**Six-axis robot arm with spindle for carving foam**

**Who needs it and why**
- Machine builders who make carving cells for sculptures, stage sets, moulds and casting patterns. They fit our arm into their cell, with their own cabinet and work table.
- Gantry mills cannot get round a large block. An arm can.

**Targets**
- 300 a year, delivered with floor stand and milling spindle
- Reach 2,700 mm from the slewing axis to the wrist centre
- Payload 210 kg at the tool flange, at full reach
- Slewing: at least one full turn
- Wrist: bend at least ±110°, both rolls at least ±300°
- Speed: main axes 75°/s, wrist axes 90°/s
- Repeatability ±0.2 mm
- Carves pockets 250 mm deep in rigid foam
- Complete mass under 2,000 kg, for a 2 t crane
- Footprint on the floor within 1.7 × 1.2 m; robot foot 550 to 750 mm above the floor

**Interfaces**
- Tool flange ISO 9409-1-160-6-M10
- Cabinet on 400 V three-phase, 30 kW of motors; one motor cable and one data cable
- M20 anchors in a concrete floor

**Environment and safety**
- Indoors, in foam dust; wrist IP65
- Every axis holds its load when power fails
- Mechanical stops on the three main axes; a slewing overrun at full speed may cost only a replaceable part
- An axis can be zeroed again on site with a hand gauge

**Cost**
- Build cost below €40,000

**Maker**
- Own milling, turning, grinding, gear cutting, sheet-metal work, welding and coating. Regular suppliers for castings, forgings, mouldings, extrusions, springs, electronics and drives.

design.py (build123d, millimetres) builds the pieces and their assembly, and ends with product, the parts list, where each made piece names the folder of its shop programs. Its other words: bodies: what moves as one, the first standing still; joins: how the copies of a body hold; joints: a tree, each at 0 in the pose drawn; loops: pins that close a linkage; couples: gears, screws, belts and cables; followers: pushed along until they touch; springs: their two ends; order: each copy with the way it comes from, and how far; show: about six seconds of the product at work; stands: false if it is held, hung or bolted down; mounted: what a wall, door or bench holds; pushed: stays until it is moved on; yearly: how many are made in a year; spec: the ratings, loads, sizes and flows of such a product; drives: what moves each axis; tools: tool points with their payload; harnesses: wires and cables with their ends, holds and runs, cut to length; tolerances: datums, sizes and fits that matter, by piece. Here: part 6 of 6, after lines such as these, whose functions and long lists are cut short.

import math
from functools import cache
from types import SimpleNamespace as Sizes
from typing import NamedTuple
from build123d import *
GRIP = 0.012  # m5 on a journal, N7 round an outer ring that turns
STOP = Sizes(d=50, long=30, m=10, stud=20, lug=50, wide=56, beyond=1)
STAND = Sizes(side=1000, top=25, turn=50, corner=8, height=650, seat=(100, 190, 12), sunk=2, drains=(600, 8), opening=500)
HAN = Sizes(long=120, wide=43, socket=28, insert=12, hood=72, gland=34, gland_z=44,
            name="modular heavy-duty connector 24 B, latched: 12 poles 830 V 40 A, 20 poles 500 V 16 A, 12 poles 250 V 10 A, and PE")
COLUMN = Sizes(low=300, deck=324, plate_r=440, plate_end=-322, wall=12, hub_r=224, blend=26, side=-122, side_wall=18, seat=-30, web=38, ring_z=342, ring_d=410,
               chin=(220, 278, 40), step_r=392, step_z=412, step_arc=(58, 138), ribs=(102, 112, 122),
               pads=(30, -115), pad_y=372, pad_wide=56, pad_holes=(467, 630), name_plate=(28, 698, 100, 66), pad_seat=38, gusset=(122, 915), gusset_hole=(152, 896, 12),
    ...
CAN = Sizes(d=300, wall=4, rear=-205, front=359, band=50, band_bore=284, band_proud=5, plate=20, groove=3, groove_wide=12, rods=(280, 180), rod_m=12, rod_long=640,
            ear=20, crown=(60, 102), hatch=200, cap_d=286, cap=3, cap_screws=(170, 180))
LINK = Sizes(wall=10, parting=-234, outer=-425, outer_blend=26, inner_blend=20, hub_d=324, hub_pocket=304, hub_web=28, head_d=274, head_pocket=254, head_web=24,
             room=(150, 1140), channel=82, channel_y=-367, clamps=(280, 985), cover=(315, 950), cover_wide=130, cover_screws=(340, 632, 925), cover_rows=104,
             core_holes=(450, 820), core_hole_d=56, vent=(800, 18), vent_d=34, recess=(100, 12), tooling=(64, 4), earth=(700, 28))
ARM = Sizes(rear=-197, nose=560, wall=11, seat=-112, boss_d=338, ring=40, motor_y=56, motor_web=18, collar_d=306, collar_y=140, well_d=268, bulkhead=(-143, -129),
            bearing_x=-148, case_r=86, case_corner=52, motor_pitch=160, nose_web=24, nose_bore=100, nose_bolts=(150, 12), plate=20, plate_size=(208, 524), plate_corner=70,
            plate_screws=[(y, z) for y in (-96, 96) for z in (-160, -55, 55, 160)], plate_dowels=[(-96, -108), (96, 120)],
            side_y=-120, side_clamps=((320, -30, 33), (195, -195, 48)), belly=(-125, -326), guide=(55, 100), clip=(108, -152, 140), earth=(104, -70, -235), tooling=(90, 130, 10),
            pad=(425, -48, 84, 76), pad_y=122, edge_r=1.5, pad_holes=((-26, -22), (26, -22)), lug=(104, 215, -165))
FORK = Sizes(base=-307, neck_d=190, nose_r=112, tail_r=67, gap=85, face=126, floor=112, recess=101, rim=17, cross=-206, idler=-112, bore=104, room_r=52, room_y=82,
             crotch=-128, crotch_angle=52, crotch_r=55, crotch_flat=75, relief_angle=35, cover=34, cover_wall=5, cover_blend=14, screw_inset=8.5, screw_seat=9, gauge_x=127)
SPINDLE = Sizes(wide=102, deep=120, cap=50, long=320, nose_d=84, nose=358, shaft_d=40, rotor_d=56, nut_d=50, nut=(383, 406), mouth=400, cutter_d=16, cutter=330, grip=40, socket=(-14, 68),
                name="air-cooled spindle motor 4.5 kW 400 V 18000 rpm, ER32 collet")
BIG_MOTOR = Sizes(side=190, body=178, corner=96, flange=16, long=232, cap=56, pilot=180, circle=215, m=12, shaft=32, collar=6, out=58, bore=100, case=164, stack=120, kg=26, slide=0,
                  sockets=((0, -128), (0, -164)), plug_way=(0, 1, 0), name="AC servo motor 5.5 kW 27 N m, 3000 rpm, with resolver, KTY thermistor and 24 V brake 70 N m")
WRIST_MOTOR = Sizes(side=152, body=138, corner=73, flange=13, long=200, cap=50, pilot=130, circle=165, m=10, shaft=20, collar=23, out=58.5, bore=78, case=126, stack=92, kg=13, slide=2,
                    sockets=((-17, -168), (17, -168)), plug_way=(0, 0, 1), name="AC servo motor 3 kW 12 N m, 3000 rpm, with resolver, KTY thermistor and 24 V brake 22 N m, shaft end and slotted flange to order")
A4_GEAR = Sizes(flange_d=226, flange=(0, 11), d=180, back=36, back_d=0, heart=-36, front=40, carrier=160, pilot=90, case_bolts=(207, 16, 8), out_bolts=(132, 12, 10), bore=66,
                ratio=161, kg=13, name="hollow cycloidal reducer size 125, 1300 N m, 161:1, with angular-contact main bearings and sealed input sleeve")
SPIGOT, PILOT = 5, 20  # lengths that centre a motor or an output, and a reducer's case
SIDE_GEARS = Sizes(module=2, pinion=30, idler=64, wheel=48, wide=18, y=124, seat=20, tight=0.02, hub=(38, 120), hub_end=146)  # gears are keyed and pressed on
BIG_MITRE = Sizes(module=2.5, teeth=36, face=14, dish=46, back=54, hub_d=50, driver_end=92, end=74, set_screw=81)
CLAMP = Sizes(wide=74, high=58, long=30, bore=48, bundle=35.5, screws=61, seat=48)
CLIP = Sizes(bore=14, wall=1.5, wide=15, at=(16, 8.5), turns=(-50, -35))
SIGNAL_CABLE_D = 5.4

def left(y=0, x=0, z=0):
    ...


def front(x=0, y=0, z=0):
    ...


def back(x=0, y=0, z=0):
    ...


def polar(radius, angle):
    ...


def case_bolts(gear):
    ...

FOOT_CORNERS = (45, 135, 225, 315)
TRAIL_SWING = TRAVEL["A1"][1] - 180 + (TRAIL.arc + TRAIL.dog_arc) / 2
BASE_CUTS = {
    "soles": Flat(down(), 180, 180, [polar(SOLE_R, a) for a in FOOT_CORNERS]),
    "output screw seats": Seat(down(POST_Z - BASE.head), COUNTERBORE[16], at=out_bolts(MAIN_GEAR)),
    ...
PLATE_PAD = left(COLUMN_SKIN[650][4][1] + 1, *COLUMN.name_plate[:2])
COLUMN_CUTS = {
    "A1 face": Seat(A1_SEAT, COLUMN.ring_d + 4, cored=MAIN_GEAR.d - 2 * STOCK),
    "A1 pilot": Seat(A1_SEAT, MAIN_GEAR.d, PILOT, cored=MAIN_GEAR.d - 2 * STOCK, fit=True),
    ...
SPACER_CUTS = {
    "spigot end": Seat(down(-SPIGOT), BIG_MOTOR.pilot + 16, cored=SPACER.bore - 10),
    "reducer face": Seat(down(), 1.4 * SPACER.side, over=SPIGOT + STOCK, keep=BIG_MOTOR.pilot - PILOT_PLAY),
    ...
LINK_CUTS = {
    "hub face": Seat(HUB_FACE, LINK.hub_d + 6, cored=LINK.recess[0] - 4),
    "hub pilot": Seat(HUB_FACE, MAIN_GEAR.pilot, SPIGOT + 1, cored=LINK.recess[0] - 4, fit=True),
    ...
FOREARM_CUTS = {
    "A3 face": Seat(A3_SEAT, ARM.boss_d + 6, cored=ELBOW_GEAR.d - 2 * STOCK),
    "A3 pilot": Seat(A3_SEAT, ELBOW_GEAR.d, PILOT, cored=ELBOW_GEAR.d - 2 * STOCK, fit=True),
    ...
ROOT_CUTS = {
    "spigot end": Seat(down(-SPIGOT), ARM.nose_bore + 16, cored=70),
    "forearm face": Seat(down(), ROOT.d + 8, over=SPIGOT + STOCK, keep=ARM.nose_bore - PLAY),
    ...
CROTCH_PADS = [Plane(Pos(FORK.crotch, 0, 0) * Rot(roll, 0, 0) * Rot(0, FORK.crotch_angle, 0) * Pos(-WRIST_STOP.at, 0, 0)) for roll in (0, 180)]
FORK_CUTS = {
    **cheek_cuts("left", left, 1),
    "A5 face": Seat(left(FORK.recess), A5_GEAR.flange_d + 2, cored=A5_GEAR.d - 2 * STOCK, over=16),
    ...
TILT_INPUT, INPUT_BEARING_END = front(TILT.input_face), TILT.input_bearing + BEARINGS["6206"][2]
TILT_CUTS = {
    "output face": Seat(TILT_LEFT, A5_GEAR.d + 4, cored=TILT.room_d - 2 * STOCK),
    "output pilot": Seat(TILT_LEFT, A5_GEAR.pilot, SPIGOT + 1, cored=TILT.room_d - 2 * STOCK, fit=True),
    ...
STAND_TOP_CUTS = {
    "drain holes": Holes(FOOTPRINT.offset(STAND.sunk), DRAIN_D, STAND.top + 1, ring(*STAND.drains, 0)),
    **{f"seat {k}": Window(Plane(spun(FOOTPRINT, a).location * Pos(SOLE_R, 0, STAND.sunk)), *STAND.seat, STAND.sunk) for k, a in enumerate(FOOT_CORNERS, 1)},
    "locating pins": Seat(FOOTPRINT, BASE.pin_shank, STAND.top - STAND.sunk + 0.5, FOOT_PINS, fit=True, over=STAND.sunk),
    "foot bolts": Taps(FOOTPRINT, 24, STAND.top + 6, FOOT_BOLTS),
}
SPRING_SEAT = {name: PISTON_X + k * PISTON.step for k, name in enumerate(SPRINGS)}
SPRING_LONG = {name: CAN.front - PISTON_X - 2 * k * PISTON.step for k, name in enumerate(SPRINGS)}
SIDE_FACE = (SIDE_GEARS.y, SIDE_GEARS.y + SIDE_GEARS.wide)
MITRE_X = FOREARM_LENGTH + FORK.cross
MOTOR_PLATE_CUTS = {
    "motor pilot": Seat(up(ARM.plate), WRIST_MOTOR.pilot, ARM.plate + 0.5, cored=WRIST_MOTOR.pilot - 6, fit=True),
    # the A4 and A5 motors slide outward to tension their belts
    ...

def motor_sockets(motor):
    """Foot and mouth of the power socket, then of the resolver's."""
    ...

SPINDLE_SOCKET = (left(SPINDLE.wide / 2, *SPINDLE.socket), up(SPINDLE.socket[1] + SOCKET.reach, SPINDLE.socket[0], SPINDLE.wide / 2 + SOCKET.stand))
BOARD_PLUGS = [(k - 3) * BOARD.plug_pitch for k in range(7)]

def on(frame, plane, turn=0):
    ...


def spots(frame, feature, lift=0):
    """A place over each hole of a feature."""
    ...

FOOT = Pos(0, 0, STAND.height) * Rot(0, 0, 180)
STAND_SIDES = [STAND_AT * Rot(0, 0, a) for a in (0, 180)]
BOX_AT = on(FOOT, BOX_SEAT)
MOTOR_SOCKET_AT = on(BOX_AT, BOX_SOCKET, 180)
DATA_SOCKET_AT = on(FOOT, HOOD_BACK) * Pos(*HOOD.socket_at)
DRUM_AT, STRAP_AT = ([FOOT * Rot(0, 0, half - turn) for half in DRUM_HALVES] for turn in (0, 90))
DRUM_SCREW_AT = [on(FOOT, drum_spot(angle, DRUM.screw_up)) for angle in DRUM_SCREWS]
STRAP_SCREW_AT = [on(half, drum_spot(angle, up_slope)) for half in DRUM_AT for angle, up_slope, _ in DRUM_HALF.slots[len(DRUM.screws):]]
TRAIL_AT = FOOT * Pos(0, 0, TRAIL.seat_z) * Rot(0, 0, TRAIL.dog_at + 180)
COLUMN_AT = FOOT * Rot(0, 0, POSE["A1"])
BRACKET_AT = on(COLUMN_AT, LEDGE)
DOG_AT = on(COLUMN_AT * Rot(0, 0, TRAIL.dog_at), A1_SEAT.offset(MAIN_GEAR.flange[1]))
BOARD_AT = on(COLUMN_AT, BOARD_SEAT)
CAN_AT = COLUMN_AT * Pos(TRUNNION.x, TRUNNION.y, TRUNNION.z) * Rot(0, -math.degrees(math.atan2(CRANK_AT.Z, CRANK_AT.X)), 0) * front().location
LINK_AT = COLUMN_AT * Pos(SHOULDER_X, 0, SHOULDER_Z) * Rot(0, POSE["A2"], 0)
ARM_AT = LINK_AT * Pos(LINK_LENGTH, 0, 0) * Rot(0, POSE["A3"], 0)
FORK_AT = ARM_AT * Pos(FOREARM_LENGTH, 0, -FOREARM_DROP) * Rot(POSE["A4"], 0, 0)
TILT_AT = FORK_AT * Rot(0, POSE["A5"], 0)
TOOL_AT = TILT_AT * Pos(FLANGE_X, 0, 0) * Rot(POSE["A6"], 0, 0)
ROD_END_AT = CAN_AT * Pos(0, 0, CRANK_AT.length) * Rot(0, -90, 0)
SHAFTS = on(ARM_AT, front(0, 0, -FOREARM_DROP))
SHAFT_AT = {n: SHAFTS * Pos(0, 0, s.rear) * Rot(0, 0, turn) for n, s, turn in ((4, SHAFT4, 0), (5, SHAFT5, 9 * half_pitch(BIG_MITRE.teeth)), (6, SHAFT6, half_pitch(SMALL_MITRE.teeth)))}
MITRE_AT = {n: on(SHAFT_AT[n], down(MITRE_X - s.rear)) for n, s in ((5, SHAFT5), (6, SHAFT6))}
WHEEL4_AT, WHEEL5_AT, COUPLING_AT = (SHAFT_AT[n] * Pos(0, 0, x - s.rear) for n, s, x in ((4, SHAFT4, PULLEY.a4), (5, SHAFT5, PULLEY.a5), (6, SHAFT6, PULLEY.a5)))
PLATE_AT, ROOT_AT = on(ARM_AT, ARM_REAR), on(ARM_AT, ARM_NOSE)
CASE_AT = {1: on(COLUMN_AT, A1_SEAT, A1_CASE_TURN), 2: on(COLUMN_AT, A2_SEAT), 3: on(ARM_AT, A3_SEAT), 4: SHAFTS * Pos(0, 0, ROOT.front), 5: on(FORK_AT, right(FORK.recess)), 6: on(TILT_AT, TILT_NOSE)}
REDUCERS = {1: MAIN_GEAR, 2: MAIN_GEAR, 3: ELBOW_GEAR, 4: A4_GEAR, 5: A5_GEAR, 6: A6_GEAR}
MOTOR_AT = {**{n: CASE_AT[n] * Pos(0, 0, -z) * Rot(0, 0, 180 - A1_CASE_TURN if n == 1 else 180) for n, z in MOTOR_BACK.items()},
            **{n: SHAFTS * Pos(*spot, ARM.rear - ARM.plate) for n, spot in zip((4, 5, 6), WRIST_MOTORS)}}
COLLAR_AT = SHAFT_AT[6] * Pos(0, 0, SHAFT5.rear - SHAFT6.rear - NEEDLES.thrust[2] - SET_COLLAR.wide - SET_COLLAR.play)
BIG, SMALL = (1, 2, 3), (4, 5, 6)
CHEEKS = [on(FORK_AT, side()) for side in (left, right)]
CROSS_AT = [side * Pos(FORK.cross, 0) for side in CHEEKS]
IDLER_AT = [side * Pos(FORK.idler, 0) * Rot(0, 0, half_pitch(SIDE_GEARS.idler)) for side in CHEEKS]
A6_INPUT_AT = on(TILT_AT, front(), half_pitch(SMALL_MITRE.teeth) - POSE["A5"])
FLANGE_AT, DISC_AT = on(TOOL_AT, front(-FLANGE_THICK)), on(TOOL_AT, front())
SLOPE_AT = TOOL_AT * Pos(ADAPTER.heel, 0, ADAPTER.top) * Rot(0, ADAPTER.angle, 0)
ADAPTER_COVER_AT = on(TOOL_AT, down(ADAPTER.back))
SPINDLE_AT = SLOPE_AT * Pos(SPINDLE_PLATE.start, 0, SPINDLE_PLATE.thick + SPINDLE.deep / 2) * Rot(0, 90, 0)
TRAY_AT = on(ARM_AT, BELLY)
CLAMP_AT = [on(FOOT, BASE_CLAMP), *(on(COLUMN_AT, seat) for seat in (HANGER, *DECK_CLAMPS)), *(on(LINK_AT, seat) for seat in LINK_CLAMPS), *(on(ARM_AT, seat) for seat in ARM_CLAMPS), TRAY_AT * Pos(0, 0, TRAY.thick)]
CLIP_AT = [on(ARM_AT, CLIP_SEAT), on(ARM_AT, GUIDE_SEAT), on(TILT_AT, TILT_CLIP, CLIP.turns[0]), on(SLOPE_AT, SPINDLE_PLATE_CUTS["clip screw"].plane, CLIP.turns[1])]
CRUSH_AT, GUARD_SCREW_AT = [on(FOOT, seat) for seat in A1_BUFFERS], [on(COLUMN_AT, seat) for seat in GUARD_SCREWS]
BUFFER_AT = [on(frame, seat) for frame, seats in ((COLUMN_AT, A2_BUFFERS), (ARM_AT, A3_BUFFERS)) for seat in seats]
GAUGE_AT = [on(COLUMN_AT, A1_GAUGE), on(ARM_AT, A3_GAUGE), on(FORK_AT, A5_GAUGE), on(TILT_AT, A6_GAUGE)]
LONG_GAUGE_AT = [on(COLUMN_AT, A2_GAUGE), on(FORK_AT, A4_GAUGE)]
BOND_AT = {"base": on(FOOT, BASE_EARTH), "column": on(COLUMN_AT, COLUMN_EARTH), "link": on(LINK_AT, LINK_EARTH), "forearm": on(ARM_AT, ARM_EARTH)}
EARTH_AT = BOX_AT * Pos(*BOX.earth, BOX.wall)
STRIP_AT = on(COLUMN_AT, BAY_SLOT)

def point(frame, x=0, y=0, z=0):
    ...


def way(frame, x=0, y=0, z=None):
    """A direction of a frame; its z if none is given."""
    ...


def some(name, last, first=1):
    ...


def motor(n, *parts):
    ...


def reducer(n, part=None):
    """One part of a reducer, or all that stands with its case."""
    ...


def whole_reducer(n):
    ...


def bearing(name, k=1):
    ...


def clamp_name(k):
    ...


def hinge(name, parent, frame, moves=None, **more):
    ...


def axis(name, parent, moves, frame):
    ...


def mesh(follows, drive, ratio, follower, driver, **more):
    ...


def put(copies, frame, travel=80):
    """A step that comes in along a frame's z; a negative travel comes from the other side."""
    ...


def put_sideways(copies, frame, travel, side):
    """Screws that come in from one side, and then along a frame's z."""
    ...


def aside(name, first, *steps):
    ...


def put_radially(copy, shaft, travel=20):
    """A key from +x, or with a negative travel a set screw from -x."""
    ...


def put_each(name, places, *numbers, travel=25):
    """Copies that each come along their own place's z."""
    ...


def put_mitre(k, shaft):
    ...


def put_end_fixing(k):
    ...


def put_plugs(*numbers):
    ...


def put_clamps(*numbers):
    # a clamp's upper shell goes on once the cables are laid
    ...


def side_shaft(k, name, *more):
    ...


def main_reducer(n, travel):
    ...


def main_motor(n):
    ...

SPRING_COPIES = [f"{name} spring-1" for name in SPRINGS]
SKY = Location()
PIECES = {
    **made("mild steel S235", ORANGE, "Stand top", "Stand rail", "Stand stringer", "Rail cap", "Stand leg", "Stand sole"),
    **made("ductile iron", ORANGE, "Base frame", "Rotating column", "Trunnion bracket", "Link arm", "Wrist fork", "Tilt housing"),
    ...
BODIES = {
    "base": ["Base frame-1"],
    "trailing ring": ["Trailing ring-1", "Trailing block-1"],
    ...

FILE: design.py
JOINS = [
    # MAG fillet welds
    *([name, "Stand top-1", "weld"] for name in some("Stand rail", 2) + some("Stand stringer", 2) + some("Stand leg", 6)),
    *([f"Stand leg-{k + 1}", f"Stand sole-{k // 3 + 1}", "weld"] for k in range(6)),
    *([f"Rail cap-{k}", f"Stand rail-{n}", "weld"] for k, n in ((1, 1), (2, 2), (3, 2), (4, 1))),
    ["Trailing block-1", "Trailing ring-1", "weld"],
    # dowels (m6 in H7), the wrapped bush and shaft seals are drawn at their nominal size, without the oversize they are sold with
    *([a, b, "press"] for names, b in (
        (["Locating pin-1", "Diamond pin-1"], "Stand top-1"), (["Gauge post-1"], "Base frame-1"), (some("Dog dowel", 2), "Stop dog-1"),
        (some("Bracket dowel", 2) + ["Trunnion bearing outer ring-1", "Cable entry strip-1"], "Rotating column-1"), (["Trunnion bearing outer ring-2", "Bearing cap-1"], "Trunnion bracket-1"),
        (["Rod guide-1"], "Balancer front plate-1"), (["Rod bush-1", "Rod wiper-1"], "Rod guide-1"), (some("Motor plate dowel", 2), "Forearm-1"), (some("Needle cup", 2) + ["Needle bearing-1"], "A5 drive shaft-1"),
        (["Root seal-1"], "Wrist root-1"), (["Tilt seal-1", "Tilt bearing outer ring-1"], "Tilt housing-1"), (["Flange dowel-1"], "Tool flange-1")) for a in names),
    *([ring_name, seat, "press"] for name, k, *seats in (
        ("A4 pulley", 1, "A4 pulley-1", "Forearm-1"), ("A5 pulley", 1, "A5 pulley-1", "A4 pulley-1"), ("Mitre", 1, "A5 driving mitre gear-1", "Mitre carrier-1"),
        ("Shaft", 1, "A5 pinion shaft-1"), ("Shaft", 2, "A6 pinion shaft-1"), ("Shaft", 3, "Centre shaft-1"),  # their outer rings slide in, and the retainers hold them
        ("Idler", 1, "Idler pin-1", "Idler gear-1"), ("Idler", 2, "Idler pin-2", "Idler gear-2"),
        ("Input", 1, "A6 reducer input-1", "Tilt housing-1")) for ring_name, seat in zip(bearing(name, k), seats)),
    *([gear, f"{shaft}-1", "press"] for gear, shaft in (
        ("A5 driven mitre gear-1", "A5 pinion shaft"), ("Side gear-1", "A5 reducer input"), ("Side gear-2", "Centre shaft"),
        ("A6 mitre gear-2", "A6 pinion shaft"), ("A6 mitre gear-3", "Centre shaft"), ("A6 mitre gear-4", "A6 reducer input"))),
    ["Seal race-1", "A4 drive shaft-1", "glue"],  # retaining compound, which also seals under it
    *([f"A{n} hub circlip-1", f"A{n} pulley-1", "snap"] for n in (4, 5)),
    *([f"Shaft circlip-{k + 1}", f"{shaft} shaft-1", "snap"] for k, shaft in enumerate(("A5 pinion", "A6 pinion", "Centre"))),
    *([f"Idler circlip-{k}", f"Idler gear-{k}", "snap"] for k in (1, 2)),
    ["Shaft circlip-4", "A6 reducer input-1", "snap"], ["Input circlip-1", "Tilt housing-1", "snap"],
    ["Cutter-1", "Collet-1", "press"],  # shrunk in with heat
]

# The ranges are the controller's. Buffers stand just beyond those of A1, A2, A3 and A5.
JOINTS = [
    axis("A1", "base", "column", FOOT * Pos(0, 0, COLUMN.low)),
    axis("A2", "column", "link arm", on(LINK_AT, left(COLUMN.seat))),
    axis("A3", "link arm", "forearm", on(ARM_AT, left(ARM.seat))),
    axis("A4", "forearm", "wrist fork", CASE_AT[4]),
    axis("A5", "wrist fork", "tilt housing", CHEEKS[0]),
    axis("A6", "tilt housing", "tool flange", CASE_AT[6]),
    hinge("spindle", "tool flange", SPINDLE_AT * Pos(0, 0, SPINDLE.long)),
    hinge("trailing ring", "base", TRAIL_AT, range=[side * (TRAIL_SWING + STOP.beyond) for side in (-1, 1)]),
    hinge("counterbalance", "column", on(CAN_AT, front())),
    {"name": "balancer rod", "type": "slide", "on": "counterbalance", "moves": "balancer rod", "at": point(CAN_AT, z=CAN.front), "axis": way(CAN_AT)},
    *(hinge(f"A{n} rotor", "column" if n < 3 else "forearm", MOTOR_AT[n]) for n in (1, 2, 3, 4, 5)),
    hinge("A4 shaft", "forearm", WHEEL4_AT),
    # these two shafts also run in the forearm, on the same axis, and the A6 motor's rotor is part of the second
    hinge("A5 shaft", "wrist fork", SHAFTS * Pos(0, 0, MITRE_X - BIG_MITRE.back)),
    hinge("A6 shaft", "wrist fork", SHAFTS * Pos(0, 0, MITRE_X - BIG_MITRE.back)),
    *(hinge(f"A{n} pinion", "wrist fork", shaft * Pos(0, 0, FORK.floor)) for n, shaft in zip((5, 6), CROSS_AT)),
    *(hinge(f"A{n} idler", "wrist fork", shaft * Pos(0, 0, sum(SIDE_FACE) / 2)) for n, shaft in zip((5, 6), IDLER_AT)),
    hinge("A5 input", "wrist fork", CHEEKS[0] * Pos(0, 0, FORK.floor)),
    hinge("A6 centre shaft", "tilt housing", CHEEKS[1] * Pos(0, 0, FORK.floor)),  # its bearing sits in the fork, but its turns count from the tilt housing
    hinge("A6 input", "tilt housing", on(TILT_AT, front(INPUT_BEARING_END))),
]

# the wrist is a differential: the controller turns the A5 and A6 motors with A4, and the A6 motor with A5; each couple gives only its own axis' share
COUPLES = [
    *(mesh(follower, f"A{n}", sense * REDUCERS[n].ratio, *reducer(n, "input"), *reducer(n, "output"), unit=True)
      for n, follower, sense in ((1, "A1 rotor", 1), (2, "A2 rotor", -1), (3, "A3 rotor", 1), (4, "A4 shaft", 1), (5, "A5 input", 1), (6, "A6 input", 1))),
    mesh("A4 rotor", "A4 shaft", 1, "A4 motor pulley-1", "A4 pulley-1", belt="Toothed belt-1"),
    mesh("A5 idler", "A5 input", -SIDE_GEARS.wheel / SIDE_GEARS.idler, "Idler gear-1", "Side gear-1"),
    mesh("A5 pinion", "A5 idler", -SIDE_GEARS.idler / SIDE_GEARS.pinion, "A5 pinion shaft-1", "Idler gear-1"),
    mesh("A5 shaft", "A5 pinion", 1, "A5 driving mitre gear-1", "A5 driven mitre gear-1"),
    mesh("A5 rotor", "A5 shaft", 1, "A5 motor pulley-1", "A5 pulley-1", belt="Toothed belt-2"),
    mesh("A6 centre shaft", "A6 input", -1, "A6 mitre gear-3", "A6 mitre gear-4"),
    mesh("A6 idler", "A6 centre shaft", -SIDE_GEARS.wheel / SIDE_GEARS.idler, "Idler gear-2", "Side gear-2"),
    mesh("A6 pinion", "A6 idler", -SIDE_GEARS.idler / SIDE_GEARS.pinion, "A6 pinion shaft-1", "Idler gear-2"),
    mesh("A6 shaft", "A6 pinion", 1, "A6 mitre gear-1", "A6 mitre gear-2"),
]


def held_close(cuts, *datums, position=0.08, closer={}):
    """Pilots, sliding seats and reamed holes are H7, and seats that grip are N7; the datums are the shoulder of the first and the bores named."""
    inside = lambda feature: [point(p) for p in spots(SKY, feature, -min(feature.depth, PILOT) / 2)]
    size = lambda feature: [-0.03 if feature.d < 100 else -0.04, 0] if math.isclose(feature.d + GRIP, round(feature.d)) else "H7"
    bores = {name: f for name, f in cuts.items() if (getattr(f, "fit", False) or getattr(f, "reamed", False)) and f.depth >= SPIGOT}
    seat = cuts[datums[0]]
    return {"general": "ISO 2768-mK", "datums": [point(spots(SKY, seat)[0], seat.d / 2 + 3), *(inside(cuts[name])[0] for name in datums)],
            "features": [{"at": at, "d": f.d, "size": size(f), "position": closer.get(name, position), "ra": 1.6} for name, f in bores.items() for at in inside(f)]}


# the round and the diamond pin take up 0.22 of pitch error; stand and base each keep theirs within 0.1
TOLERANCES = {
    "Stand top": held_close(STAND_TOP_CUTS, "locating pins", position=0.1),
    "Base frame": held_close(BASE_CUTS, "locating pin holes", position=0.2, closer={"locating pin holes": 0.1}), "Rotating column": held_close(COLUMN_CUTS, "A1 pilot", position=0.2),
    "Link arm": held_close(LINK_CUTS, "hub pilot", "head pilot", position=0.2), "Forearm": held_close(FOREARM_CUTS, "A3 pilot", position=0.15, closer={"motor pilot": 0.1}),
    "Motor spacer": held_close(SPACER_CUTS, "motor pilot"), "Motor plate": held_close(MOTOR_PLATE_CUTS, "motor pilot"),
    "Wrist root": held_close(ROOT_CUTS, "A4 pilot"), "Wrist fork": held_close(FORK_CUTS, "base pilot"), "Tilt housing": held_close(TILT_CUTS, "output pilot"),
    "together": [["Motor plate", "Forearm"], ["Trunnion bracket", "Rotating column"], ["Adapter disc", "Tool flange"]],
}

ORDER = [
    aside("stand", "Stand top-1", put(some("Stand leg", 6), SKY, -80), put(some("Stand rail", 2), SKY, -80), put(some("Stand stringer", 2), SKY, -80),
          *(put(some("Rail cap", 2 * k + 2, 2 * k + 1), on(side, front())) for k, side in enumerate(STAND_SIDES)), put(some("Stand sole", 2), SKY, -80)),
    {"put": ["@stand"]},
    put(["Locating pin-1", "Diamond pin-1"], SKY),
    aside("trailing ring", "Trailing ring-1", put("Trailing block-1", SKY)),
    aside("right drum half", "Drum half-1", *(put(f"Drum strap-{k}", on(strap, back()), 20) for k, strap in enumerate(STRAP_AT, 1)), *put_each("Strap screw", STRAP_SCREW_AT, 1, 2, 3, 4)),
    aside("foot", "Base frame-1", put("Gauge post-1", SKY), *put_each("Crush buffer", CRUSH_AT), put("@trailing ring", SKY), *put_clamps(1),
          put("@right drum half", SKY, 220), *put_each("Drum screw", DRUM_SCREW_AT, 1, 2, 3)),
    aside("stop dog", "Stop dog-1", put(some("Dog dowel", 2), DOG_AT, -50)),

    # the column lies upside down while the A1 reducer and the base are screwed to it
    aside("turret", "Rotating column-1", put(bearing("Trunnion"), BRACKET_AT, 40), put(some("Bracket dowel", 2), BRACKET_AT, 40),
          *main_reducer(1, 120), put(some("A1 case screw", 21), CASE_AT[1]), put("@stop dog", CASE_AT[1]), put(some("Dog screw", 3), CASE_AT[1], 110),
          put("Loop guard-1", CASE_AT[1]), *put_each("Guard screw", GUARD_SCREW_AT), *put_clamps(2, 3, 4), put("@foot", CASE_AT[1], 300), put(some("A1 output screw", 18), CASE_AT[1], 250)),
    put("@turret", SKY, 100),
    *(put_sideways(some(name, 2 * k + 2, 2 * k + 1), FOOT, 80, polar(1, a)) for k, a in enumerate(FOOT_CORNERS) for name in ("Foot washer", "Foot bolt")),
    *main_reducer(2, 220), put(some("A2 case screw", 24), CASE_AT[2]), *put_each("Stop buffer", BUFFER_AT, 1, 2),
    put("Motor spacer-1", SKY, 620), *main_motor(1), *main_motor(2), put(some("Eye bolt", 2), SKY),
    put("Link arm-1", CASE_AT[2], 400), put(some("A2 output screw", 18), CASE_AT[2], 320),
    # the counterbalance is closed in a press
    aside("balancer rod", "Piston rod-1", put("Spring piston-1", CAN_AT, -40), put("Piston screw-1", CAN_AT, -80)),
    aside("rod guide", "Rod guide-1", put("Rod bush-1", CAN_AT), put("Rod wiper-1", CAN_AT)),
    aside("front plate", "Balancer front plate-1", put("@rod guide", CAN_AT), put("Spring seat-1", CAN_AT, -40)),
    aside("counterbalance", "Trunnion band-1", put("Balancer front tube-1", CAN_AT), put("@front plate", CAN_AT), put("Balancer rear tube-1", CAN_AT, -80),
          put(SPRING_COPIES, CAN_AT, -600), put("@balancer rod", CAN_AT, -680), put("Balancer rear plate-1", CAN_AT, -80), put(some("Tie rod", 4), CAN_AT, -660),
          put(some("Tie rod nut", 4), CAN_AT, 30), put(some("Tie rod nut", 8, 5), CAN_AT, -30), put(["Rod end-1", "Rod end ring-1"], CAN_AT, 50), put("Balancer end cap-1", CAN_AT, -40), put(some("End cap screw", 4), CAN_AT, -30)),
    # it is pinned with the link upright and a jack on its piston, in place of the end cap
    {"put": ["@counterbalance"], "turn": {"at": point(CAN_AT), "axis": way(BRACKET_AT), "angle": 14}, "path": [[32 * v for v in way(BRACKET_AT)], [0, 0, 700]]},
    aside("bracket", "Trunnion bracket-1", put(bearing("Trunnion", 2), BRACKET_AT, -40), put("Bearing cap-1", BRACKET_AT, 20)), put("@bracket", BRACKET_AT), put(some("Bracket screw", 4), BRACKET_AT), put("Swivel eye-1", BRACKET_AT),
    put("Crank pin-1", CASE_AT[2], 160), put(some("Crank pin screw", 3), CASE_AT[2], 40),
    aside("wrist root", "Wrist root-1", put("Root seal-1", SHAFTS, -20)),
    aside("forearm", "Forearm-1", put(some("Motor plate dowel", 2), PLATE_AT, 30), *main_reducer(3, 80), put(some("A3 case screw", 24), CASE_AT[3]), *put_each("Stop buffer", BUFFER_AT, 3, 4),
          put("Cable tray-1", TRAY_AT), put("Tray screw-1", TRAY_AT, 20), *put_clamps(7, 8, 9), *main_motor(3), put("@wrist root", SHAFTS), put(some("Wrist root screw", 12), SHAFTS, 220), *put_plugs(3)),
    put("@forearm", CASE_AT[3], -300), put(some("A3 output screw", 18), CASE_AT[3], 260), *put_clamps(5, 6),
    side_shaft(1, "A5 pinion shaft", put("Mitre shim-5", CROSS_AT[0], -40), put_radially("Short key-5", CROSS_AT[0])),
    side_shaft(2, "A6 pinion shaft", *put_mitre(2, CROSS_AT[1])),
    side_shaft(3, "Centre shaft", *put_mitre(3, CHEEKS[1]), put_radially("Short key-7", CHEEKS[1])),
    *(aside(f"idler {k}", f"Idler gear-{k}", put(bearing("Idler", k), side, 30), put(f"Idler circlip-{k}", side, 20)) for k, side in zip((1, 2), CHEEKS)),
    aside("A6 input shaft", reducer(6, "input"), put(bearing("Input"), A6_INPUT_AT, -80), put("Shaft circlip-4", A6_INPUT_AT, -60), *put_mitre(4, A6_INPUT_AT)),
    aside("tool flange", "Tool flange-1", put("Flange dowel-1", DISC_AT, 30)),
    aside("tilt housing", "Tilt housing-1", put(bearing("Tilt"), CHEEKS[1], 40), put("Tilt seal-1", CHEEKS[1], 20),
          put("@A6 input shaft", CASE_AT[6], 180), put("Input circlip-1", CASE_AT[6], 120), put(reducer(6) + reducer(6, "output"), CASE_AT[6], 180), put(some("A6 case screw", 12), CASE_AT[6], 40),
          put("@tool flange", FLANGE_AT), put(some("A6 output screw", 9), FLANGE_AT, 60), *put_plugs(4)),
    aside("A6 shaft", "A6 drive shaft-1", *put_mitre(1, MITRE_AT[6]), put("Thrust bearing-1", SHAFTS, -1050)),
    aside("A5 driving mitre", "A5 driving mitre gear-1", put("A5 shaft O-ring-1", SHAFTS, 40)),
    aside("A4 reducer", whole_reducer(4), put("A4 shaft O-ring-1", SHAFTS, -60)),
    aside("inner shafts", "A5 drive shaft-1", put("Needle cup-1", SHAFTS, -160), put("Needle cup-2", SHAFTS, 160), put("Needle bearing-1", SHAFTS, 30),
          put_radially("Low key-2", SHAFT_AT[5]), put("@A5 driving mitre", SHAFTS), put_radially("Set screw-3", SHAFT_AT[5], -20),
          put("Large mitre shim-1", SHAFTS, -1000), put(bearing("Mitre"), SHAFTS, -1000), put("Mitre carrier-1", SHAFTS, -1000),
          put("@A6 shaft", SHAFTS, 1050), put("Thrust bearing-2", SHAFTS, -60), put("Set collar-1", SHAFTS, -60), put_radially("Set screw-8", COLLAR_AT, -20)),
    aside("A4 shaft", "A4 drive shaft-1", put("Seal race-1", SHAFTS, 160), put_radially(some("Long key", 2), SHAFT_AT[4])),
    aside("wrist", "Wrist fork-1", *put_each("Wrist buffer", [on(FORK_AT, seat) for seat in CROTCH_PADS]),
          {"put": ["A5 driven mitre gear-1"], "path": [[far * v for v in way(frame)] for frame, far in ((CHEEKS[1], 12), (SHAFTS, -4), (CHEEKS[1], 30), (SHAFTS, -166))]},
          put("@A5 pinion shaft", CHEEKS[0], 100), *put_end_fixing(1), put("@A6 pinion shaft", CHEEKS[1], 120), put("@tilt housing", SHAFTS, 300),
          put(whole_reducer(5), CHEEKS[0], 110), put(some("A5 output screw", 8) + some("Retainer screw", 4), CHEEKS[0], 110),
          put("Tilt sleeve-1", CHEEKS[1]), put("@Centre shaft", CHEEKS[1], 120), put(some("Tilt sleeve screw", 6) + some("Retainer screw", 12, 5), CHEEKS[1], 50),
          put(some("A5 case screw", 16), CHEEKS[0], 110),
          put_radially("Short key-6", CHEEKS[0]),  # the side gears are drawn on by a stud in their shafts' end threads
          *(step for k, side in zip((1, 2), CHEEKS) for step in (
              put(f"Side gear-{k}", side, 30), *put_end_fixing(k + 1), put(f"Idler pin-{k}", side, 50), put(f"@idler {k}", side, 30), put(f"End washer-{k + 5}", side, 20), put(f"Idler screw-{k}", side, 60),
              put(f"Wrist gasket-{k}", side, 30), put(f"Wrist cover-{k}", side, 30), put(some("Wrist cover screw", 14 * k, 14 * k - 13), side, 50), *put_plugs(k))),
          put("@inner shafts", SHAFTS, -120), put("@A4 reducer", SHAFTS, -1000), put(some("A4 output screw", 12), SHAFTS, -120), put("@A4 shaft", SHAFTS, -900),
          put_radially("Set screw-2", SHAFT_AT[4], -20), put_radially("Low key-1", SHAFT_AT[5]), put_radially("Long key-3", SHAFT_AT[6])),
    put("@wrist", SHAFTS, 950), *(put_sideways([f"A4 case screw-{k + 1}"], SHAFTS, 26, spot) for k, spot in enumerate(case_bolts(A4_GEAR))),
    # the belt case is still open, so each pulley finds its key and takes its belt in sight, the deeper one first
    aside("A4 pulley", "A4 pulley-1", put("A4 pulley retainer-1", SHAFTS, 140), put(bearing("A4 pulley"), SHAFTS, 130), put("A4 hub circlip-1", SHAFTS, 120)),
    put("@A4 pulley", PLATE_AT, 180), put(some("A4 retainer screw", 4), PLATE_AT), put("Toothed belt-1", PLATE_AT),
    aside("A5 pulley", "A5 pulley-1", put("A5 pulley retainer-1", SHAFTS, 120), put(bearing("A5 pulley"), SHAFTS, 110), put("A5 hub circlip-1", SHAFTS, 100)),
    put("@A5 pulley", PLATE_AT, 140), put(some("A5 retainer screw", 4), PLATE_AT), put("Toothed belt-2", PLATE_AT),
    put("Motor plate-1", PLATE_AT), put(some("Motor plate screw", 8), PLATE_AT),
    # each motor enters its belt at the slack end of its slots and is slid outward; the tension is read through the A6 motor's opening
    *(step for k, n in ((1, 4), (2, 5)) for step in (
        aside(f"A{n} motor", motor(n) + motor(n, "rotor"), put(f"A{n} motor pulley-1", SHAFTS), *put_end_fixing(n)), put(f"@A{n} motor", PLATE_AT),
        put(some("Wrist motor screw", 4 * k, 4 * k - 3), PLATE_AT, 230))),
    aside("A6 motor", motor(6) + motor(6, "rotor"), put("Shaft coupling-1", SHAFTS), put_radially("Set screw-1", COUPLING_AT, -20)),
    put("@A6 motor", PLATE_AT, 100), put(some("Wrist motor screw", 12, 9), PLATE_AT, 230),
    *put_each("Gauge cartridge", GAUGE_AT), *put_each("Long gauge cartridge", LONG_GAUGE_AT, travel=80),
    aside("adapter", "Adapter disc-1", put(some("Adapter cheek", 2), DISC_AT), put(some("Cheek screw", 6), DISC_AT, -40)),
    put("@adapter", DISC_AT), put(some("Adapter screw", 6), DISC_AT), put("Adapter cover-1", ADAPTER_COVER_AT * Rot(0, 90, 0)), put(some("Adapter cover screw", 4), ADAPTER_COVER_AT, 20),
    aside("spindle", ["Spindle body-1", "Spindle rotor-1"], put("Spindle plate-1", SLOPE_AT, -40), put(some("Spindle screw", 4), SLOPE_AT, -40)),
    put("@spindle", SLOPE_AT), put(some("Spindle plate screw", 6), SLOPE_AT, 35),
    aside("cutter", "Collet-1", put("Cutter-1", SPINDLE_AT)), put("@cutter", SPINDLE_AT), put("Collet nut-1", SPINDLE_AT, SPINDLE.cutter),
    aside("junction box", "Junction hood-1", put("Data socket-1", DATA_SOCKET_AT, 40), put("Data socket nut-1", DATA_SOCKET_AT, -30), put("Connector box-1", BOX_AT),
          put([*some("Box screw", 4), "Earth screw-1"], BOX_AT, 110), put("Toothed washer-1", BOX_AT, -20), put([*some("Box nut", 4), "Earth nut-1"], BOX_AT, -20), put("Power socket-1", MOTOR_SOCKET_AT, 40), put(some("Socket screw", 4), MOTOR_SOCKET_AT, 40)),
    put("@junction box", on(FOOT, back()), 250), put(some("Hood screw", 2), BOX_AT, 20), put(some("Hood screw", 4, 3), BOX_AT, -20), put("Power plug-1", MOTOR_SOCKET_AT, 40),
    *put_each("Cable clip", CLIP_AT), *put_each("Clip screw", CLIP_AT), *put_each("Bonding screw", list(BOND_AT.values())),
    put("Cable entry strip-1", STRIP_AT, -20), put("Resolver board-1", BOARD_AT), put(some("Board screw", 4), BOARD_AT),
    put("Link cover-1", CASE_AT[2], 30), put(some("Link cover screw", 6), CASE_AT[2], 20), put("Box lid-1", BOX_AT, 30), put(some("Lid screw", 4), BOX_AT, 20),
    put("Column gasket-1", BOARD_AT, 30), put(some("Cover spacer", 6), BOARD_AT, 30), put("Column cover-1", BOARD_AT, 30), put(some("Column cover screw", 6), BOARD_AT, 20),
    put("Drum half-2", on(DRUM_AT[1], front()), 450), *put_each("Drum screw", DRUM_SCREW_AT, 4, 5, 6), *put_each("Strap screw", STRAP_SCREW_AT, 5, 6, 7, 8),
    put("Hood lid-1", SKY, 20), put(some("Hood lid screw", 4), SKY, 20), put("Rating plate-1", on(COLUMN_AT, PLATE_PAD), 20), put(some("Rating plate screw", 4), on(COLUMN_AT, PLATE_PAD), 20),
    put(some("Fork pocket screw", 2), on(COLUMN_AT, PLATE_PAD), 40),
]


# ================================================================ wiring
# Six servo drives, the spindle's inverter, the brake outputs and the stop circuit that cuts them stand in the cabinet.
# Power socket: 400 V and PE for A1 to A3 (14.3 A, 42 A peak), A4 to A6 (6.4 A, 14 A peak) and the spindle (9.3 A); 24 V 1 A for each brake.
# Data socket: 24 V 0.4 A and RS-422 for the resolver board, whose 12 V and 3.3 V serve six resolvers and motor thermistors.
DATA_CORES = ("RX_P", "RX_N", "TX_P", "TX_N", "GND", "GND", "+24V_IN", "+24V_IN")
PAIR_COLOURS = ("white", "brown", "green", "yellow", "grey", "pink", "blue", "red")  # DIN 47100
CONDUIT = "conduit 36"
# poles 1 to 12 (40 A without end): A1 to A3; 13 to 32 (16 A): wrist and spindle; 33 to 44 (10 A): brakes; the frame's PE contact counts as the last
POWER_PLUG = {"by": "heavy-duty 45", "amps": 40}
TAIL = 61  # from a grommet to its plug


def resolver_cores(n):
    return "EXC_P", "EXC_N", f"SIN{n}_P", f"SIN{n}_N", f"COS{n}_P", f"COS{n}_N", f"KTY{n}", "GND"


def signal_cable(start, end, cores):
    return {"kind": "8x0.14 screened twisted-pair robot cable", "d": SIGNAL_CABLE_D, "from": start, "to": end,
            "cores": [[net, str(k), str(k), colour, 0.2] for k, (net, colour) in enumerate(zip(cores, PAIR_COLOURS), 1)]}


def power_cables(n):
    """From the power socket to a motor; the spindle is the seventh. A main axis' brake has a cable of its own, so that none is too thick for the loop of A1."""
    name, size, amps = ("spindle", 1.5, 9.3) if n == 7 else (f"A{n}", 4, 14.3) if n in BIG else (f"A{n}", 1, 6.4)
    phases = [[net, str(4 * n - 3 + k), pin, colour, load] for k, (net, pin, colour, load) in enumerate((
        (f"{name} U", "1", "brown", amps), (f"{name} V", "2", "black", amps), (f"{name} W", "6", "grey", amps), ("PE", "3", "green-yellow", 0)))]
    brake = [[f"{name} brake {pole}", str(31 + 2 * n + k), str(4 + k), colour, 1] for k, (pole, colour) in enumerate((("+", "red"), ("-", "blue")))]
    cables = [(size, phases)] if n == 7 else [(size, phases), (0.5, brake)] if n in BIG else [(size, phases + brake)]
    return [{"kind": f"{len(cores)}x{mm2} {'robot cable' if cores is brake else 'screened robot cable 600 V'}", "from": "power", "to": f"{name} power", "cores": cores} for mm2, cores in cables]


def plugged(copy, by, mouth):
    return {"on": copy, "by": by, "at": point(mouth), "out": way(mouth), "keyed": "label with the axis"}


def power_plug(n):
    return {f"A{n} power": plugged(*motor(n, "housing"), "M23 6", on(MOTOR_AT[n], motor_sockets(BIG_MOTOR if n in BIG else WRIST_MOTOR)[0][1]))}


def resolver_plugs(n):
    return {f"A{n} resolver": plugged(*motor(n, "housing"), "M23 12", on(MOTOR_AT[n], motor_sockets(BIG_MOTOR if n in BIG else WRIST_MOTOR)[1][1])), **board_plug(n)}


def board_plug(n):
    return {f"J{n}": {"board": "Resolver board-1", "ref": f"J{n}", "after": "Resolver board-1", "keyed": "its grommet holds it in front of its own socket"}}


def grommets(*numbers):
    return {f"grommet {n}": {"by": "Cable entry strip-1", "at": point(STRIP_AT, BOARD_PLUGS[n - 1], 0, 5), "along": way(STRIP_AT)} for n in numbers}


def breakout(frame, at, along):
    return {"at": point(frame, *at), "along": way(frame, *along)}


def led(frame, *points):
    return [point(frame, *p) for p in points]


ROLLING_LOOP = ((345, 90, 46), (355, 50, 44), (360, -4, 44), (358, -25, 64), (332, -38, 162), (305, -25, 262), (298, -4, 282), (303, 50, 278), (318, 85, 272))  # radius, angle, height
LUG_WAYS = {"base": (1, 0.6), "column": (-1, -1), "link": (-1, 0), "forearm": (-0.4, 1)}
EARTH_CHAIN = ["earth.1", "power.45", *(f"{link} earth.1" for link in BOND_AT)]
ARM_HARNESS = {
    "name": "Robot cable set", "after": "Cable entry strip-1",
    "ends": {"power": {"on": "Connector box-1", "drawn": "Power socket-1", **POWER_PLUG, "at": point(MOTOR_SOCKET_AT, z=-HAN.insert), "out": way(MOTOR_SOCKET_AT, z=-1), "fitted_in_place": True},
             "data": {"on": "Junction hood-1", "drawn": "Data socket-1", "by": "M23 12", "at": point(DATA_SOCKET_AT, z=-18), "out": way(DATA_SOCKET_AT, z=-1), "fitted_in_place": True},
             "earth": {"on": "Earth screw-1", "by": "ring M6", "at": point(EARTH_AT), "out": way(EARTH_AT, 0, 1), "row": way(EARTH_AT)},
             **{f"{link} earth": {"on": f"Bonding screw-{k}", "by": "ring M6", "at": point(seat), "out": way(seat, *LUG_WAYS[link]), "row": way(seat)} for k, (link, seat) in enumerate(BOND_AT.items(), 1)},
             "spindle power": {**plugged("Spindle body-1", "M23 6", on(SPINDLE_AT, SPINDLE_SOCKET[1])), "fitted_in_place": True}, **board_plug(7),
             **{name: end for ends in (*map(power_plug, range(1, 7)), *map(resolver_plugs, range(3, 7))) for name, end in ends.items()}},
    "holds": {**{f"clamp {k}": {"by": clamp_name(k), "at": point(frame, z=CLAMP.high / 2), "along": way(frame, y=1)} for k, frame in enumerate(CLAMP_AT, 1)},
              **grommets(3, 4, 5, 6, 7), "gate": breakout(FOOT, (-395, 25, 70), (1, 0.1, 0)), "deck": breakout(COLUMN_AT, (-268, 85, 338), (-0.2, -1, 0.4)),
              **{f"clip {k}": {"by": f"Cable clip-{k}", "at": point(frame, 0, *CLIP.at), "along": way(frame, 1)} for k, frame in enumerate(CLIP_AT, 1)},
              "channel": breakout(LINK_AT, (560, LINK.channel_y - CLAMP.high / 2, 0), (1, 0, 0)),
              "bowl": breakout(COLUMN_AT, (-260, -20, 359), (0, 1, 0)), "elbow": breakout(ARM_AT, (-125, 50, -358), (0, 1, 0))},
    "runs": [
        {"via": ["power", 265, *led(FOOT, (-505, 125, 115), (-465, 45, 90)), "gate"], "cover": "ties"}, ["data", 185, "gate"], ["power", 110, "earth"],
        # the loop of A1 rolls between the trough and the turntable
        {"via": ["gate", 346, *led(FOOT, (-315, 115, 52), (-265, 210, 52)), "clamp 1", 1945, *led(FOOT, *((*polar(r, a), z) for r, a, z in ROLLING_LOOP)), "clamp 2",
                 305, *led(COLUMN_AT, (-212, 215, 292)), "deck"], "cover": "braid"},
        ["deck", 112, "bowl"],
        ["gate", 125, "base earth"], ["deck", 255, "column earth"], ["channel", 140, "link earth"], ["elbow", 170, *led(ARM_AT, (-105, 112, -325)), "forearm earth"],
        ["deck", 640, *led(COLUMN_AT, (-285, -15, 425), (-275, 45, 530), (-240, 170, 570), (-165, 200, 579)), "A1 power"],
        ["deck", 1150, *led(COLUMN_AT, (-270, -15, 420), (-250, 60, 505), (-170, 215, 500), (0, 235, 485), (150, 195, 505)), "A2 power"],
        ["J7", TAIL, "grommet 7", 235, *led(COLUMN_AT, (-340, -15, 385), (-298, 20, 365)), "deck"],
        *([f"J{n}", TAIL, f"grommet {n}", long, *led(COLUMN_AT, (-335, COLUMN.bay_at[0] - BOARD_PLUGS[n - 1] + 10, 400), (-275, 25, 375)), "bowl"] for n, long in ((3, 235), (4, 212), (5, 215), (6, 220))),
        {"via": ["bowl", 41, "clamp 3", 500, *led(COLUMN_AT, (-215, -235, 360), (-105, -345, 366)), "clamp 4",
                 860, *led(COLUMN_AT, (230, -430, 410), (335, -440, 590), (385, -425, 800)), "clamp 5", 281, "channel", 426, "clamp 6",
                 900, *led(ARM_AT, (0, -420, 0), (190, -370, 140), (360, -250, 175), (400, -165, 90)), "clamp 7",
                 209, "clamp 8", 462, *led(ARM_AT, (60, -148, -292), (-75, -108, -348)), "clamp 9", 51, "elbow"], "cover": CONDUIT},
        ["elbow", 350, *led(ARM_AT, (-115, 165, -300)), "A3 power"], ["elbow", 405, *led(ARM_AT, (-105, 195, -310)), "A3 resolver"],
        ["elbow", 630, *led(ARM_AT, (-145, 150, -300), (-172, 150, -100), (-175, 150, 20), (-222, 115, 84)), "A4 power"],
        ["elbow", 660, *led(ARM_AT, (-155, 140, -310), (-188, 140, -100), (-190, 140, 60), (-230, 112, 118)), "A4 resolver"],
        ["elbow", 400, *led(ARM_AT, (-115, 150, -335), (-135, 175, -270), (-205, 122, -234)), "A5 power"],
        ["elbow", 340, *led(ARM_AT, (-160, 135, -320), (-185, 140, -240), (-230, 112, -200)), "A5 resolver"],
        ["elbow", 475, *led(ARM_AT, (-135, 150, -300), (-150, 155, -160), (-212, 120, -78)), "A6 power"],
        ["elbow", 480, *led(ARM_AT, (-165, 130, -300), (-195, 130, -110), (-230, 112, -42)), "A6 resolver"],
        ["elbow", 620, *led(ARM_AT, (-140, 165, -320), (-178, 170, -150), (-180, 165, 10)), "clip 1"],
        # The spindle's cable hangs in a conduit from the elbow, no lower than the cutter's tip, and takes up A4 and A5.
        # A clip on the tilt housing gives A6 a short loop of its own, which winds round the wrist's neck and not round the spindle's nose
        {"via": ["clip 1", 350, *led(ARM_AT, (-110, 115, 225), (0, 113, 195)), "clip 2",
                 1780, *led(ARM_AT, (235, 140, 10), (275, 150, -200), (360, 150, -410), (510, 150, -500), (680, 150, -430), (820, 140, -270)), *led(TILT_AT, (150, 115, -110)), "clip 3",
                 1030, *led(TILT_AT, (220, 140, 70), (370, 200, 40), (380, 260, -70), (250, 220, -70)), "clip 4"], "cover": "grey conduit 10"},
        ["clip 4", 135, "spindle power"],
    ],
    # PE goes from the socket to its box, and from casting to casting up the arm
    "wires": [["PE", start, end, "4 mm2 green-yellow flex"] for start, end in zip(EARTH_CHAIN, EARTH_CHAIN[1:])],
    "cables": [*(cable for n in range(1, 8) for cable in power_cables(n)), signal_cable("data", "J7", DATA_CORES), *(signal_cable(f"J{n}", f"A{n} resolver", resolver_cores(n)) for n in range(3, 7))],
}
RESOLVER_WAYS = {1: (510, (-325, 141, 400), (-280, 140, 450), (-250, 165, 570), (-165, 185, 615)), 2: (850, (-320, 114, 395), (-235, 175, 440), (-120, 255, 470), (140, 225, 490), (230, 219, 580))}
HARNESSES = [
    ARM_HARNESS,
    *({"name": f"A{n} resolver cable", "after": "Cable entry strip-1", "ends": resolver_plugs(n), "holds": grommets(n),
       "runs": [[f"J{n}", TAIL, f"grommet {n}", long, *led(COLUMN_AT, *points), f"A{n} resolver"]], "cables": [signal_cable(f"J{n}", f"A{n} resolver", resolver_cores(n))]} for n, (long, *points) in RESOLVER_WAYS.items()),
    # the two cables to the cabinet are bought ready made; their cores go pin to pin
    {"name": "Cabinet motor cable",
     "ends": {"robot": {"on": "Power socket-1", "drawn": "Power plug-1", **POWER_PLUG, "at": point(MOTOR_SOCKET_AT, HAN.long / 2 + HAN.gland, 0, HAN.socket + HAN.gland_z), "out": way(MOTOR_SOCKET_AT, 1)},
              "cabinet": {"by": "open", "at": point(FOOT, -1150, 200, 14 - STAND.height), "out": way(FOOT, 1)}},
     "runs": [["robot", 985, *led(FOOT, (-745, 172, -110), (-830, 178, -400), (-940, 188, -600)), "cabinet"]], "cables": [{"kind": "motor cable", "d": 26, "from": "robot", "to": "cabinet", "amps": 14.3}]},
    {"name": "Cabinet data cable",
     "ends": {"robot": {**plugged("Data socket-1", "M23 12", DATA_SOCKET_AT * Pos(0, 0, 20)), "exit": way(DATA_SOCKET_AT, 1)},
              "cabinet": {"by": "open", "at": point(FOOT, -1150, 120, 5 - STAND.height), "out": way(FOOT, 1)}},
     "runs": [["robot", 1040, *led(FOOT, (-725, 0, 5), (-790, 40, -300), (-900, 90, -600)), "cabinet"]], "cables": [{"kind": "data cable", "d": 8, "from": "robot", "to": "cabinet", "amps": 0.4}]},
]

# Rated and peak torque at the joint in N m, and speed in degrees a second: standstill torque by ratio, less 15 to 49% of losses.
# The counterbalance leaves A2 at most 4,200 with the spindle alone, and 4,560 with the full payload.
RATINGS = {1: (4600, 12000, 86), 2: (4600, 13700, 84), 3: (4600, 12000, 84), 4: (1300, 3200, 100), 5: (1000, 2500, 110), 6: (600, 1500, 184)}

product = {
    "name": "Six-axis CNC carving robot arm",
    "yearly": 300,
    "pieces": PIECES,
    "bodies": BODIES,
    "joins": JOINS,
    "joints": JOINTS,
    "loops": [{"between": ["balancer rod", "link arm"], "at": point(ROD_END_AT), "axis": way(ROD_END_AT)}],
    "couples": COUPLES,
    "followers": [{"joint": "trailing ring", "between": ["Trailing block-1", "Stop dog-1"], "pushed": True}],
    "springs": [{"copy": f"{name} spring-1", "from": ["counterbalance", point(CAN_AT, z=z + SPRING_LONG[name])], "to": ["balancer rod", point(CAN_AT, z=z)]} for name, z in SPRING_SEAT.items()],
    # the A6 motor turns with A5 as well as with A4
    "drives": [*({"joint": f"A{n}", "by": motor(n, "stator", "rotor"), "rated": rated, "peak": peak, "speed": speed, "brake": True, **({"with": "A4"} if n > 4 else {})} for n, (rated, peak, speed) in RATINGS.items()),
               {"joint": "spindle", "by": ["Spindle body-1", "Spindle rotor-1"], "rated": 2.4, "peak": 3.6, "speed": 18000 * 6}],
    "tools": [{"on": "Tool flange-1", "at": point(TOOL_AT), "payload_kg": 210}],  # spindle and adapter take 26 kg of it
    "tolerances": TOLERANCES,
    "order": ORDER,
    "harnesses": HARNESSES,
    "show": [
        {"move": {"A1": 18, "A2": 6, "A3": 2, "A5": -8, "spindle": 720}, "seconds": 1.2},
        {"move": {"A1": -18, "A4": 25, "A6": -40, "spindle": 1800}, "seconds": 1.6},
        {"move": {"A1": 0, "A2": -20, "A3": 70, "A4": -20, "A5": -128, "A6": 30, "spindle": 3240}, "seconds": 2},
        {"move": {"A1": 0, "A2": 0, "A3": 0, "A4": 0, "A5": 0, "A6": 0, "spindle": 4320}, "seconds": 1.8},
    ],
    "stands": False,
    "mounted": some("Stand sole", 2),  # by eight M20 floor anchors
    "spec": {"grams": 1617000, "volts": 400, "watts": 30000},
}
